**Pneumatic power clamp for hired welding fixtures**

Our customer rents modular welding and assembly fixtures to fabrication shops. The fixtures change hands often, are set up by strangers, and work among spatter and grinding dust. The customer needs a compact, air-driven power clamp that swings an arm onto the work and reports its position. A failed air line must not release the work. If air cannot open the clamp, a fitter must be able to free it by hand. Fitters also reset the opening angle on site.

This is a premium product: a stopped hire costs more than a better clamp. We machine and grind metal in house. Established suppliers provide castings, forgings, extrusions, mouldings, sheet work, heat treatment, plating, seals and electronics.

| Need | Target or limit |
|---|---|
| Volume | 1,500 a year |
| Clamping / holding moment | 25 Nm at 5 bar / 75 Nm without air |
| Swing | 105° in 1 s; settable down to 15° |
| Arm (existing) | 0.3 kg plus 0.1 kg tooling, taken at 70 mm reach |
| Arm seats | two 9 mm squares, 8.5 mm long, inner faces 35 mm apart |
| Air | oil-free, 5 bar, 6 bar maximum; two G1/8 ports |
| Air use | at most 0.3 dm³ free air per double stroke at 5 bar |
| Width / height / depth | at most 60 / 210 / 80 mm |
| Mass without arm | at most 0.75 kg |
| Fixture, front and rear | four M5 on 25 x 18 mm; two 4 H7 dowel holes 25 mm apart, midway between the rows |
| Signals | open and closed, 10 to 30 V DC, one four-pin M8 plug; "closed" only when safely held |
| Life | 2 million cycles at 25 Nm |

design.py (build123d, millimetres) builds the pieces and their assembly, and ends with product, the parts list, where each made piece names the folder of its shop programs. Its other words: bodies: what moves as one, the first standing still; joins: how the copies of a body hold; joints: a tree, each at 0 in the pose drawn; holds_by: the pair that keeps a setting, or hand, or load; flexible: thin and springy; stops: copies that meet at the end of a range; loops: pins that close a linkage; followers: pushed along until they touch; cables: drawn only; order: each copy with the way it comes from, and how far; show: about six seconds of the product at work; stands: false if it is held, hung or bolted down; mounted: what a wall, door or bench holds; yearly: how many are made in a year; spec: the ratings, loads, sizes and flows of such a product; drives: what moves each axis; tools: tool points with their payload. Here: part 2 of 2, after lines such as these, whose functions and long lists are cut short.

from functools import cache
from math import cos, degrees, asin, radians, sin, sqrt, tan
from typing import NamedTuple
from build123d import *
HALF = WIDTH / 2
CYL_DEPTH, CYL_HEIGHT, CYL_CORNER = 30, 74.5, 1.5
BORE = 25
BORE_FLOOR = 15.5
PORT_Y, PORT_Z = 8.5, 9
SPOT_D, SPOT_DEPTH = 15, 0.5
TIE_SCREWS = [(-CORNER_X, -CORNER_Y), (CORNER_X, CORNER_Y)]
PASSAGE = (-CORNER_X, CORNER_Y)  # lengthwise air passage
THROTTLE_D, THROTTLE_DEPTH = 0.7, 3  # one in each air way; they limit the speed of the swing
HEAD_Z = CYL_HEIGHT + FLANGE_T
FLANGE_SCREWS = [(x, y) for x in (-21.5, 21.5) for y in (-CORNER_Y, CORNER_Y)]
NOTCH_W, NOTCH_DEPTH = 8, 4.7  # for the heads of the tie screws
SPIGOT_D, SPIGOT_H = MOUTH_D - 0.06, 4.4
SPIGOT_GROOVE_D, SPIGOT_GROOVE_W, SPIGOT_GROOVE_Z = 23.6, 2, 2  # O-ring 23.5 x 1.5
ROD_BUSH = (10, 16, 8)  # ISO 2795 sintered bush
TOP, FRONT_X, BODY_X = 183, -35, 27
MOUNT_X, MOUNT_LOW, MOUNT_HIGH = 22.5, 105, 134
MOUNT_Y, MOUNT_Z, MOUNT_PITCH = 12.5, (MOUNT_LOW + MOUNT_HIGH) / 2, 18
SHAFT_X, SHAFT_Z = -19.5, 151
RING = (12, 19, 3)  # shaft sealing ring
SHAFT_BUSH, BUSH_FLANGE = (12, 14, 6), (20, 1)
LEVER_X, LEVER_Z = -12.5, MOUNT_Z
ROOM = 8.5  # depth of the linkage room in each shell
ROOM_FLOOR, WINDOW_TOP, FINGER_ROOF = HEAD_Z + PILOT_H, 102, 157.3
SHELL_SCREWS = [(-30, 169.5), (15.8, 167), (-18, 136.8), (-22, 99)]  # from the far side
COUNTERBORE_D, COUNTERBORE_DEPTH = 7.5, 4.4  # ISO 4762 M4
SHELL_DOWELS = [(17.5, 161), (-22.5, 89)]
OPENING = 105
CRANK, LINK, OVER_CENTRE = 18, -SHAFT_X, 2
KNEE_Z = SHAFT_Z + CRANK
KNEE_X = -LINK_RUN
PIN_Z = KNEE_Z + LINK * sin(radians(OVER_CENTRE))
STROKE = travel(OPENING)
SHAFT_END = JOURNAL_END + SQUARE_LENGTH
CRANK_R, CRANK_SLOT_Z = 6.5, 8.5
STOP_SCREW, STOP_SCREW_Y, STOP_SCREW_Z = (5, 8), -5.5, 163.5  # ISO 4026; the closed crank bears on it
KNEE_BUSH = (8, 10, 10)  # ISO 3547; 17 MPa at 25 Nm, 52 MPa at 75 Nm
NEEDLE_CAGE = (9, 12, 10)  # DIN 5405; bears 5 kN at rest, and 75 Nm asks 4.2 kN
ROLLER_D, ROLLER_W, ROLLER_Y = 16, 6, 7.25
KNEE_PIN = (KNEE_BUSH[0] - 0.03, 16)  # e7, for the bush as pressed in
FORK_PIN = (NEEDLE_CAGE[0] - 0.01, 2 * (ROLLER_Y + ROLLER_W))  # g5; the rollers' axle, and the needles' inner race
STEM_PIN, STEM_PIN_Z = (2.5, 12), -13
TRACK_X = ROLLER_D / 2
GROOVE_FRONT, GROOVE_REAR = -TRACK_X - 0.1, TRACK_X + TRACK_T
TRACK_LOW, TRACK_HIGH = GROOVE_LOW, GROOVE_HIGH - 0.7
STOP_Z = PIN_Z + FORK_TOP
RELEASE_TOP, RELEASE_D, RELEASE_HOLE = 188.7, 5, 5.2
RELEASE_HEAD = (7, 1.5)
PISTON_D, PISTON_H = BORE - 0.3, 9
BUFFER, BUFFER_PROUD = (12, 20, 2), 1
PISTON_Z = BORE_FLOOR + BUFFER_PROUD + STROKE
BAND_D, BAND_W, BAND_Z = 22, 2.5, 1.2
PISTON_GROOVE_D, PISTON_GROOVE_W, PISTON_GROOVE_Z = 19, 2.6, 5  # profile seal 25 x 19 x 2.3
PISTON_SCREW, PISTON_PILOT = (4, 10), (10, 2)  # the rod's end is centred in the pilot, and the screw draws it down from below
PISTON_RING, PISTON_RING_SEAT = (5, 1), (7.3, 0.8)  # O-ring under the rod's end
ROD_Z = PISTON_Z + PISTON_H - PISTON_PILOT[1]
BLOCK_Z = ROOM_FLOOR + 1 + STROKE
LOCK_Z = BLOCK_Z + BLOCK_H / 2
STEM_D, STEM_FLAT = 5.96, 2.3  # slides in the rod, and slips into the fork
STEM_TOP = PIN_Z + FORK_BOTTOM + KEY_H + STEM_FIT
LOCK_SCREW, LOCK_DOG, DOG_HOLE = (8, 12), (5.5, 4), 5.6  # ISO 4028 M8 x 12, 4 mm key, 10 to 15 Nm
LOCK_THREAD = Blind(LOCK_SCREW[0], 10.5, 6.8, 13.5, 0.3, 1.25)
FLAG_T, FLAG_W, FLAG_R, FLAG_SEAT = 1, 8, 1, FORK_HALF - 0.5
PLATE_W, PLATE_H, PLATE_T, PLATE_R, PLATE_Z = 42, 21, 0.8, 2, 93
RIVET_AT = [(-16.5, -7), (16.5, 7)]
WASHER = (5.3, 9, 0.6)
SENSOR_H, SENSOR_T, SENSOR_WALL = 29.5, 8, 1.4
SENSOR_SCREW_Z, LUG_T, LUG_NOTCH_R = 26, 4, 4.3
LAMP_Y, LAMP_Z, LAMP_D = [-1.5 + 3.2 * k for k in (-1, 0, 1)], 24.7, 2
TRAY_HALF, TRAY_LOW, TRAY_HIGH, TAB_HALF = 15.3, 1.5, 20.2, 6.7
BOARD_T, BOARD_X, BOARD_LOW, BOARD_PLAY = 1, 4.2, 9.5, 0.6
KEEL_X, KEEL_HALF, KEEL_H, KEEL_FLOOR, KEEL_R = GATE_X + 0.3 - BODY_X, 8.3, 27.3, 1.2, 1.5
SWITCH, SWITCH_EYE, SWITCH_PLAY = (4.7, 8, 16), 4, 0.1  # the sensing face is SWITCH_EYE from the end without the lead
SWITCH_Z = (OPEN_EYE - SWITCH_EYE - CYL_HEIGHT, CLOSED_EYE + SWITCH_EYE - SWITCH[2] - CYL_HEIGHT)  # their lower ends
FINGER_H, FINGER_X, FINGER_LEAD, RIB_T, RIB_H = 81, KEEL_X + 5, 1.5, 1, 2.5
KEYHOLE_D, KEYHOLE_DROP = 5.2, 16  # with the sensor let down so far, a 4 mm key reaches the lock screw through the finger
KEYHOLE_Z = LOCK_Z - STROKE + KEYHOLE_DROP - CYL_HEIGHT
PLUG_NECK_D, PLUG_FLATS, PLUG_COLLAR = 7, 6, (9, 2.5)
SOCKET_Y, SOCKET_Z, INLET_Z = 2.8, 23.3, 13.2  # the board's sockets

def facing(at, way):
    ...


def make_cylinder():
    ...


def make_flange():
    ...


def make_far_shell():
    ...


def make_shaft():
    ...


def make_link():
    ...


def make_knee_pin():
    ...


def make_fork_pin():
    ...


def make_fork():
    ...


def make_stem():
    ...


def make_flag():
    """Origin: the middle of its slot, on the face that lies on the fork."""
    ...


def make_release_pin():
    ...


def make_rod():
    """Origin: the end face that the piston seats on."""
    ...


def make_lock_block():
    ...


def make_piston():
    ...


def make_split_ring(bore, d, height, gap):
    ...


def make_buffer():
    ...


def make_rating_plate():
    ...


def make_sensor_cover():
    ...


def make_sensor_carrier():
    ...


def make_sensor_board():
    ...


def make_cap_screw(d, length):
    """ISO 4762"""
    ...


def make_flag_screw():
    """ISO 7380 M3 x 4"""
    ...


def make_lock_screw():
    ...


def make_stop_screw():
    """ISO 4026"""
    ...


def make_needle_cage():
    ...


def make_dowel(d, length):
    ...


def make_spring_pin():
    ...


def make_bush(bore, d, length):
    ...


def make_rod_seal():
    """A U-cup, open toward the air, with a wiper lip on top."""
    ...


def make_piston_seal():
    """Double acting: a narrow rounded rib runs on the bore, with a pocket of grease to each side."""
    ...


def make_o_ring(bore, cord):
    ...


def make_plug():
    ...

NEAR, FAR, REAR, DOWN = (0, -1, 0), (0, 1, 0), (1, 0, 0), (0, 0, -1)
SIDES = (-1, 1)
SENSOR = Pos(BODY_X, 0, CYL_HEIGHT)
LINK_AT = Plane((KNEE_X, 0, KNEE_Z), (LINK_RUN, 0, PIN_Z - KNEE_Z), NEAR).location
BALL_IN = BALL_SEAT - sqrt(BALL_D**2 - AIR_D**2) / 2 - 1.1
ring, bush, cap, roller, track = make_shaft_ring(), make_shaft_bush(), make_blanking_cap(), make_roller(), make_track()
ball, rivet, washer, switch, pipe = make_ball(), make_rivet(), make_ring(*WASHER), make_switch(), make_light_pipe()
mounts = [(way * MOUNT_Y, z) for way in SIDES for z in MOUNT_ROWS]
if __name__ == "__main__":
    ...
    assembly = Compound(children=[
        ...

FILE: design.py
        Pos(0, 0, HEAD_Z) * make_far_shell(),  # Far shell-1
        *[facing((x, HALF - COUNTERBORE_DEPTH, z), FAR) * make_cap_screw(4, 20) for x, z in SHELL_SCREWS],  # Shell screw
        *[facing((x, -6, z), FAR) * make_dowel(4, 12) for x, z in SHELL_DOWELS],  # Shell dowel
        *[facing((SHAFT_X, way * (ROOM - BUSH_FLANGE[1]), SHAFT_Z), (0, way, 0)) * bush for way in SIDES],  # Shaft bush
        *[facing((SHAFT_X, way * (HALF - RING[2]), SHAFT_Z), (0, way, 0)) * ring for way in SIDES],  # Shaft ring
        *[Plane((x, 0, TRACK_LOW), (0, 0, 1), (way, 0, 0)).location * track for x, way in ((TRACK_X, 1), (GROOVE_REAR, -1))],  # Track
        facing((SHAFT_X - CRANK_R - STOP_SCREW[1], STOP_SCREW_Y, STOP_SCREW_Z), (-1, 0, 0)) * make_stop_screw(),  # Stop screw-1
        Pos(0, 0, STOP_Z) * make_release_pin(),  # Release pin-1
        *[facing((LEVER_X, way * HALF, LEVER_Z), (0, way, 0)) * cap for way in SIDES],  # Blanking cap
        Plane.XZ.offset(HALF).location * Pos(0, PLATE_Z) * make_rating_plate(),  # Rating plate-1
        *[facing((x, -HALF - PLATE_T, PLATE_Z + z), NEAR) * rivet for x, z in RIVET_AT],  # Plate pin
        *[facing((MOUNT_X, y, z), REAR) * washer for y, z in mounts],  # Lock washer
        *[facing((MOUNT_X + WASHER[2], y, z), REAR) * make_cap_screw(5, 8) for y, z in mounts],  # Mounting screw
        Pos(0, 0, 0) * make_cylinder(),  # Cylinder-1
        *[Pos(at) * ball for at in ((0, BALL_IN - HALF, PORT_Z), (*PASSAGE, BALL_IN), (*PASSAGE, CYL_HEIGHT - BALL_IN))],  # Ball plug
        Pos(0, 0, CYL_HEIGHT) * make_flange(),  # Flange-1
        Pos(0, 0, CYL_HEIGHT - SPIGOT_GROOVE_Z) * make_o_ring(23.5, 1.5),  # Flange O-ring-1
        Pos(0, 0, CYL_HEIGHT - SPIGOT_H) * make_bush(*ROD_BUSH),  # Rod bush-1
        Pos(0, 0, CYL_HEIGHT - SPIGOT_H + ROD_BUSH[2] + 0.4) * make_rod_seal(),  # Rod seal-1
        *[Pos(x, y, HEAD_Z - NOTCH_DEPTH) * make_cap_screw(4, 12) for x, y in TIE_SCREWS],  # Tie screw
        *[facing((x, y, CYL_HEIGHT), DOWN) * make_cap_screw(4, 16) for x, y in FLANGE_SCREWS],  # Flange screw
        Pos(0, 0, PISTON_Z) * make_piston(),  # Piston-1
        Pos(0, 0, PISTON_Z + PISTON_GROOVE_Z + PISTON_GROOVE_W / 2) * make_piston_seal(),  # Piston seal-1
        Pos(0, 0, PISTON_Z + BAND_Z + 0.05) * make_split_ring(BAND_D, BORE - 0.06, BAND_W - 0.1, 1.5),  # Guide band-1
        Pos(0, 0, PISTON_Z - BUFFER_PROUD) * make_buffer(),  # Buffer-1
        Pos(0, 0, ROD_Z - PISTON_RING_SEAT[1] / 2) * make_o_ring(*PISTON_RING),  # Piston O-ring-1
        facing((0, 0, PISTON_Z + PISTON_SCREW[0]), DOWN) * make_cap_screw(*PISTON_SCREW),  # Piston screw-1
        Pos(0, 0, ROD_Z) * make_rod(),  # Piston rod-1
        Pos(0, 0, BLOCK_Z) * make_lock_block(),  # Lock block-1
        facing((STEM_FLAT + LOCK_SCREW[1], 0, LOCK_Z), REAR) * make_lock_screw(),  # Lock screw-1
        Pos(0, 0, PIN_Z) * make_fork(),  # Fork-1
        Pos(0, 0, STEM_TOP) * make_stem(),  # Stem-1
        facing((0, -STEM_PIN[1] / 2, PIN_Z + STEM_PIN_Z), FAR) * make_spring_pin(),  # Stem pin-1
        Pos(FLAG_SEAT, 0, PIN_Z + STEM_PIN_Z) * make_flag(),  # Flag-1
        facing((FLAG_SEAT + FLAG_T, 0, PIN_Z + STEM_PIN_Z), REAR) * make_flag_screw(),  # Flag screw-1
        facing((0, -FORK_PIN[1] / 2, PIN_Z), FAR) * make_fork_pin(),  # Fork pin-1
        *[facing((0, way * ROLLER_Y, PIN_Z), (0, way, 0)) * roller for way in SIDES],  # Roller
        LINK_AT * make_link(),  # Link-1
        LINK_AT * Pos(0, 0, -KNEE_BUSH[2] / 2) * make_bush(*KNEE_BUSH),  # Knee bush-1
        LINK_AT * Pos(LINK, 0, 0.1 - NEEDLE_CAGE[2] / 2) * make_needle_cage(),  # Needle cage-1
        Pos(SHAFT_X, 0, SHAFT_Z) * Rot(0, degrees(asin((KNEE_X - SHAFT_X) / CRANK)), 0) * make_shaft(),  # Shaft-1
        facing((KNEE_X, -KNEE_PIN[1] / 2, KNEE_Z), FAR) * make_knee_pin(),  # Knee pin-1
        SENSOR * make_sensor_cover(),  # Sensor cover-1
        SENSOR * make_sensor_carrier(),  # Sensor carrier-1
        SENSOR * Plane.YZ.offset(BOARD_X).location * make_sensor_board(),  # Sensor board-1
        *[SENSOR * Pos(KEEL_X, 0, z) * switch for z in SWITCH_Z],  # Inductive switch
        *[SENSOR * facing((SENSOR_T - SENSOR_WALL, y, LAMP_Z), REAR) * pipe for y in LAMP_Y],  # Light pipe
        SENSOR * make_plug(),  # M8 plug-1
        *[SENSOR * facing((LUG_T, way * MOUNT_Y, SENSOR_SCREW_Z), REAR) * make_cap_screw(4, 10) for way in SIDES],  # Sensor screw
    ])


def copies(name, count):
    return [f"{name}-{k + 1}" for k in range(count)]


def made(name, material, finish, **more):
    return {name: {"folder": name.lower().replace(" ", "_"), "material": material, "finish": finish, **more}}


def put(names, way=None, far=20, **more):
    return {"put": [names] if isinstance(names, str) else names, **({"from": way, "travel": far} if way else {}), **more}


def in_sensor(x, y, z, way):
    return ["frame", [BODY_X + x, y, CYL_HEIGHT + z], way]


def to_socket(start, y, core):
    return [in_sensor(LEAD_X + LEAD_BEND, start + WIRE_D * core, LEAD_Z, REAR), in_sensor(0, y, SOCKET_Z + core, REAR)]


UP, FRONT = (0, 0, 1), (-1, 0, 0)
ALU, STEEL, ANODISED = "aluminium 6061-T6", "alloy steel 42CrMo4", "anodised aluminium"
PORT_MOUTH = CYL_DEPTH / 2 - SPOT_DEPTH - 1
ARM_REACH = 70
WIRE_D, CORES = 0.7, (("brown", 1), ("blue", 0), ("black", -1))  # AWG 28, at the pitch of the JST SH plugs
LEAD_X, LEAD_BEND = KEEL_X + SWITCH[0] / 2, 2.2  # where the leads leave the switches, and their bend radius
LEAD_Z = SWITCH_Z[0] + SWITCH[2] + LEAD_BEND
LEAD_Y = KEYHOLE_D / 2 + RIB_T + 2 * WIRE_D  # the closed switch's lead passes beside the keyhole

product = {
    "name": "Pneumatic power clamp, 25 mm bore",
    "yearly": 1500,
    "pieces": {
        **made("Near shell", ALU, ANODISED),
        **made("Far shell", ALU, ANODISED),
        **made("Cylinder", ALU, ANODISED),
        **made("Flange", ALU, ANODISED),
        **made("Shaft", STEEL, "#6e6f71 phosphated steel"),
        **made("Link", "case-hardening steel 16MnCr5", "steel"),
        **made("Knee pin", "bearing steel 100Cr6", "steel"),
        **made("Fork pin", "bearing steel 100Cr6", "steel"),
        **made("Fork", STEEL, "blackened steel"),
        **made("Stem", STEEL, "steel"),
        **made("Flag", "steel DC01", "zinc steel"),
        **made("Roller", "bearing steel 100Cr6", "steel"),
        **made("Track", "tool steel O1", "steel"),
        **made("Release pin", "stainless steel 420", "stainless steel"),
        **made("Piston rod", "stainless steel 303", "chrome"),
        **made("Lock block", STEEL, "blackened steel"),
        **made("Piston", ALU, "aluminium"),
        **made("Buffer", "rubber NBR", "black rubber"),
        **made("Blanking cap", "TPU", "#8e9094 plastic"),
        **made("Rating plate", "aluminium 5052-H32", "#d4d5d8 paint"),
        **made("Sensor cover", "PBT-GF30", "#353736 plastic"),
        **made("Sensor carrier", "PBT-GF30", "#353736 plastic"),
        **made("Sensor board", "FR4", "green plastic"),
        "Shell screw": {"bought": "ISO4762 M4x20", "finish": "zinc steel"},
        "Flange screw": {"bought": "ISO4762 M4x16", "finish": "zinc steel"},
        "Tie screw": {"bought": "ISO4762 M4x12", "finish": "zinc steel"},
        "Sensor screw": {"bought": "ISO4762 M4x10", "finish": "zinc steel"},
        "Mounting screw": {"bought": "ISO4762 M5x8", "finish": "zinc steel"},
        "Piston screw": {"bought": "ISO4762 M4x10", "finish": "zinc steel"},
        "Flag screw": {"bought": "ISO7380 M3x4"},
        "Stop screw": {"bought": "ISO4026 M5x8"},
        "Lock screw": {"bought": "dog-point socket set screw ISO 4028 M8 x 12, 45H, with locking patch", "material": "steel", "finish": "blackened steel", "grams": 3,
                       "threads": [{"male": True, "d": LOCK_SCREW[0], "pitch": LOCK_THREAD.pitch, "from": [0, 0, 0], "to": [0, 0, LOCK_DOG[1] - LOCK_SCREW[1]]}]},
        "Lock washer": {"bought": "serrated safety washer 5.3 x 9 x 0.6", "material": "spring steel", "finish": "blackened steel", "grams": 0.2},
        "Plate pin": {"bought": "round-head grooved pin ISO 8746 3 x 5", "material": "steel", "finish": "zinc steel", "grams": 0.5},
        "Shell dowel": {"bought": "ISO2338 4x12"},
        "Stem pin": {"bought": "slotted spring pin ISO 8752 2.5 x 12", "material": "spring steel", "finish": "blackened steel", "grams": 0.3},
        "Ball plug": {"bought": "BALL 3.5"},
        "Shaft bush": {"bought": "flanged plain bush 12 x 14 x 6, bronze, PTFE-lined", "material": "bronze", "finish": "bronze", "grams": 3},
        "Knee bush": {"bought": "plain bush ISO 3547 8 x 10 x 10, bronze, PTFE-lined", "material": "bronze", "finish": "bronze", "grams": 2.1},
        "Needle cage": {"bought": "needle roller and cage bearing K 9 x 12 x 10, DIN 5405, C 4.5 kN, C0 5 kN", "material": "bearing steel 100Cr6", "finish": "steel", "grams": 1.5},
        "Rod bush": {"bought": "sintered bronze bush ISO 2795 10 x 16 x 8", "material": "sintered bronze", "finish": "bronze", "grams": 6.5},
        "Shaft ring": {"bought": "shaft sealing ring G 12 x 19 x 3, NBR", "material": "rubber NBR", "finish": "black rubber", "grams": 1},
        "Rod seal": {"bought": "pneumatic rod seal with wiper 10 x 14 x 2.8, NBR", "material": "rubber NBR", "finish": "black rubber", "grams": 0.3},
        "Flange O-ring": {"bought": "ORING 23.5x1.5", "material": "rubber NBR"},
        "Piston O-ring": {"bought": "ORING 5x1", "material": "rubber NBR"},
        "Piston seal": {"bought": "pneumatic piston profile seal 25 x 19 x 2.3, double acting, NBR", "material": "rubber NBR", "finish": "black rubber", "grams": 0.5},
        "Guide band": {"bought": "slit piston guide band 25 x 22 x 2.4, PTFE", "material": "PTFE", "finish": "brown plastic", "grams": 0.6, "flexible": True},
        "Inductive switch": {"bought": "inductive proximity switch 16 x 8 x 4.7, flush, 2.5 mm, PNP NO, 10-30 V 100 mA, short-circuit proof, weld-field immune, lead with JST SH plug",
                             "material": "PBT-GF30", "finish": "orange plastic", "grams": 1.5},
        "Light pipe": {"bought": "flanged light pipe 2 x 1.4, smoked PC", "material": "PC", "finish": "black plastic", "grams": 0.01},
        "M8 plug": {"bought": "M8 x 1 panel connector, male, 4 pins, 30 V 4 A, lead with JST SH plug", "material": "brass", "finish": "nickel", "grams": 3},
    },
    "bodies": {
        "frame": ["Near shell-1"],
        "piston": ["Piston-1", "Piston seal-1", "Guide band-1", "Buffer-1", "Piston O-ring-1", "Piston screw-1", "Piston rod-1", "Lock block-1", "Lock screw-1"],
        "fork": ["Fork-1", "Stem-1", "Stem pin-1", "Flag-1", "Flag screw-1"],
        "link": ["Link-1", "Knee bush-1", "Needle cage-1"],
        "shaft": ["Shaft-1", "Knee pin-1"],
        "rollers": ["Fork pin-1", "Roller-1", "Roller-2"],
        "release pin": ["Release pin-1"],
    },
    "joins": [
        *[[f"{name}-{k}", shell, how] for k, shell in ((1, "Near shell-1"), (2, "Far shell-1"))
          for name, how in (("Shaft bush", "press"), ("Shaft ring", "press"), ("Blanking cap", "snap"), ("Track", "press"))],
        *[[pin, "Near shell-1", "press"] for pin in copies("Shell dowel", 2) + copies("Plate pin", 2)],
        *[[ball, "Cylinder-1", "press"] for ball in copies("Ball plug", 3)],
        ["Rod bush-1", "Flange-1", "press"],
        ["Lock block-1", "Piston rod-1", "glue"],  # retaining compound; the lock screw's dog keys it
        ["Flag screw-1", "Fork-1", "glue"],  # thread locker
        ["Stop screw-1", "Near shell-1", "glue"],  # thread locker
        *[[roller, "Fork pin-1", "press"] for roller in copies("Roller", 2)],  # flush with its ends
        ["Buffer-1", "Piston-1", "glue"],
        *[["Stem pin-1", name, "press"] for name in ("Fork-1", "Stem-1")],
        ["Knee pin-1", "Shaft-1", "press"],
        ["Knee bush-1", "Link-1", "press"],
        *[[name, "Sensor cover-1", "glue"] for name in ("Sensor carrier-1", "Sensor board-1", "M8 plug-1")],
        *[[switch, "Sensor carrier-1", "glue"] for switch in copies("Inductive switch", 2)],
        *[[pipe, "Sensor cover-1", "glue"] for pipe in copies("Light pipe", 3)],
    ],
    "joints": [
        {"name": "stroke", "type": "slide", "on": "frame", "moves": "fork", "at": [0, 0, PIN_Z], "axis": UP, "range": [-STROKE, 0]},
        # Drawing the stem out of the rod shortens the stroke, and sets the opening from 105 degrees down to nothing.
        # The lock screw holds the oiled stem by friction, also against the blow as the toggle snaps over centre.
        {"name": "adjuster", "type": "slide", "on": "fork", "moves": "piston", "at": [0, 0, LOCK_Z], "axis": UP, "range": [-STROKE, 0],
         "holds_by": ["Lock screw-1", "Stem-1"]},
        {"name": "shaft", "type": "hinge", "on": "frame", "moves": "shaft", "at": [SHAFT_X, 0, SHAFT_Z], "axis": FAR},
        {"name": "knee", "type": "hinge", "on": "shaft", "moves": "link", "at": [KNEE_X, 0, KNEE_Z], "axis": FAR},
        {"name": "rollers", "type": "hinge", "on": "fork", "moves": "rollers", "at": [0, 0, PIN_Z], "axis": FAR},
        {"name": "release", "type": "slide", "on": "frame", "moves": "release pin", "at": [0, 0, TOP], "axis": UP,
         "range": [TOP + RELEASE_HEAD[1] - RELEASE_TOP, 0]},
    ],
    "loops": [{"between": ["link", "rollers"], "at": [0, 0, PIN_Z], "axis": FAR}],
    # Closed, the fork presses the release pin's collar against the roof, and the crank bears on the stop screw, which is set to take up all play.
    "stops": [{"joint": "stroke", "at": 0, "between": ["Fork-1", "Release pin-1"]},
              {"joint": "release", "at": 0, "between": ["Release pin-1", "Near shell-1"]},
              {"joint": "stroke", "at": -STROKE, "between": ["Buffer-1", "Cylinder-1"]}],
    "followers": [{"joint": "release", "between": ["Release pin-1", "Fork-1"], "toward": -1}],
    # 25 mm bore: 245 N at 5 bar, 295 N at 6 bar; the piston drives the fork through the locked adjuster.
    # With 38 N of seal drag, closing on 25 Nm asks 132 N, and unlocking it 122 N. At 5 bar it locks on up to 47 Nm, and unlocks 50 Nm.
    # The throttles let the rated arm open in 0.46 s at the fastest, and bring 0.05 J to the buffer; flow controls on the ports set the rated 1 s.
    # Bore, seals, needles, fork pin and tracks are greased for life.
    "drives": [{"joint": "stroke", "by": ["Cylinder-1", "Piston-1"], "rated": 245, "peak": 295, "speed": STROKE}],
    # The arm (0.3 kg, sold separately) goes on both squares; it and 0.1 kg of tooling are taken at its clamping point
    "tools": [{"on": "Shaft-1", "at": [SHAFT_X - ARM_REACH, 0, SHAFT_Z], "payload_kg": 0.4}],
    # Supply: one rail, 10 to 30 V DC from the cell's input module, 0.25 A at most, on the M8 plug (pin 1 plus, pin 3 minus).
    # Lead 1, four cores: M8 plug to the board's J1. Lead 2, three cores: open switch to J2; its PNP output leaves on pin 4, 100 mA.
    # Lead 3, three cores: closed switch to J3; its PNP output leaves on pin 2, 100 mA.
    # The drive is air, 6 bar at most, from the cell's 5/2 valve; the cell's stop circuit vents it. A closed clamp then stays locked; an open arm can fall.
    "cables": [
        *[{"d": WIRE_D, "finish": f"{colour} plastic", "through": [in_sensor(1, y, TRAY_LOW + PLUG_COLLAR[1], UP), in_sensor(BOARD_X - 1.5, y, BOARD_LOW + 1, UP)]}
          for colour, y in zip(("brown", "white", "blue", "black"), (1.5, 0.5, -0.5, -1.5))],
        *[{"d": WIRE_D, "finish": f"{colour} plastic", "through": [in_sensor(LEAD_X, WIRE_D * k - SOCKET_Y, LEAD_Z - LEAD_BEND, UP), *to_socket(-SOCKET_Y, -SOCKET_Y, k)]}
          for colour, k in CORES],
        *[{"d": WIRE_D, "finish": f"{colour} plastic", "through": [
            *(in_sensor(LEAD_X, WIRE_D * k + y, z, DOWN) for y, z in ((SOCKET_Y, SWITCH_Z[1]), (LEAD_Y, KEYHOLE_Z + KEYHOLE_D), (LEAD_Y, LEAD_Z + LEAD_BEND))),
            *to_socket(LEAD_Y, SOCKET_Y, k)]}
          for colour, k in CORES],
    ],
    "order": [
        put("Near shell-1"),
        put(["Shaft bush-1", "Track-1", *copies("Shell dowel", 2)], FAR),
        {"group": "piston", "steps": [put("Piston-1"), put("Guide band-1", in_place="opened"), put("Piston seal-1", UP, 10), put("Buffer-1", DOWN),
                                      put("Piston O-ring-1", UP)]},
        {"group": "rod", "steps": [put("Piston rod-1"), put("Lock block-1", UP), put("Lock screw-1", REAR)]},  # its dog stops in the rod's wall, clear of the bore
        {"group": "guide", "steps": [put("Flange-1"), put("Rod seal-1", DOWN), put("Rod bush-1", DOWN), put("Flange O-ring-1", DOWN, 10),
                                     put("@rod", UP, 35), put("@piston", DOWN), put("Piston screw-1", DOWN)]},
        {"group": "link", "steps": [put("Link-1"), put(["Knee bush-1", "Needle cage-1"], NEAR)]},
        {"group": "crank", "steps": [put("Shaft-1"), put("@link", UP), put("Knee pin-1", NEAR)]},
        {"group": "axle", "steps": [put("Fork pin-1"), put("Roller-1", NEAR)]},
        {"group": "toggle", "steps": [put("Fork-1"), put("Stem-1", DOWN), put("Stem pin-1", NEAR), put("Flag-1", REAR), put("Flag screw-1", REAR),
                                      put("@crank", FRONT), put("@axle", NEAR, 30), put("Roller-2", FAR)]},
        {"group": "drive", "steps": [put("Cylinder-1"), put("Ball plug-1", NEAR), put("Ball plug-2", DOWN), put("Ball plug-3", UP),
                                     put("@guide", UP), put(copies("Tie screw", 2), UP)]},
        put("@toggle", FAR, 45),
        put("Release pin-1", FAR),
        {"group": "far shell", "steps": [put("Far shell-1"), put(["Shaft bush-2", "Track-2"], NEAR)]},
        put("@far shell", FAR, 30),
        put(copies("Shell screw", 4), FAR, 30),
        put("Stop screw-1", FRONT),
        put("@drive", DOWN, 65),  # the lock screw is then tightened through the sensor's window, with the clamp open
        put(copies("Flange screw", 4), DOWN),
        put(["Shaft ring-1", "Blanking cap-1", "Rating plate-1"], NEAR),
        put(copies("Plate pin", 2), NEAR),
        put(["Shaft ring-2", "Blanking cap-2"], FAR),
        {"group": "carrier", "steps": [put("Sensor carrier-1"), put(copies("Inductive switch", 2), REAR)]},
        {"group": "sensor", "steps": [put("Sensor cover-1"), put(copies("Light pipe", 3), FRONT), put("Sensor board-1", FRONT), put("M8 plug-1", FRONT), put("@carrier", FRONT)]},
        put("@sensor", path=[[0, 0, WINDOW_TOP - CYL_HEIGHT - FINGER_H - 1], [30, 0, 0]]),
        put(copies("Sensor screw", 2), REAR),
        put(copies("Lock washer", 4), REAR),
        put(copies("Mounting screw", 4), REAR),
    ],
    "show": [{"move": {"stroke": -STROKE}, "seconds": 1.5}, {"move": {"stroke": 0}, "seconds": 1.5},
             {"move": {"stroke": -STROKE}, "seconds": 1}, {"move": {"stroke": 0}, "seconds": 1}, {"light": True, "seconds": 1}],
    "stands": False,
    "mounted": ["Near shell-1", "Far shell-1"],
    "spec": {
        "grams": 600,
        "size": [2 * -FRONT_X, 2 * SHAFT_END, RELEASE_TOP],
        "volts": 24,
        "mates": [["Cylinder-1", "G1/8"], ["Near shell-1", "M5"], ["Far shell-1", "M5"]],
        "work": [{"drive": "stroke", "by": "fluid", "out": "shaft", "travel": OPENING, "rated": 245}],
        "loads": [{"joint": "shaft", "newton_metres": 75}, {"in": "Cylinder-1", "bar": 6}],
        "flows": [{"of": "air", "bar": 6, "in": [PORT_MOUTH, -PORT_Y, PORT_Z], "out": [0, 0, BORE_FLOOR + 10], "bore": THROTTLE_D},
                  {"of": "air", "bar": 6, "in": [PORT_MOUTH, PORT_Y, PORT_Z], "out": [-9, 0, (PISTON_Z + PISTON_H + CYL_HEIGHT - SPIGOT_H) / 2], "bore": THROTTLE_D}],
    },
}
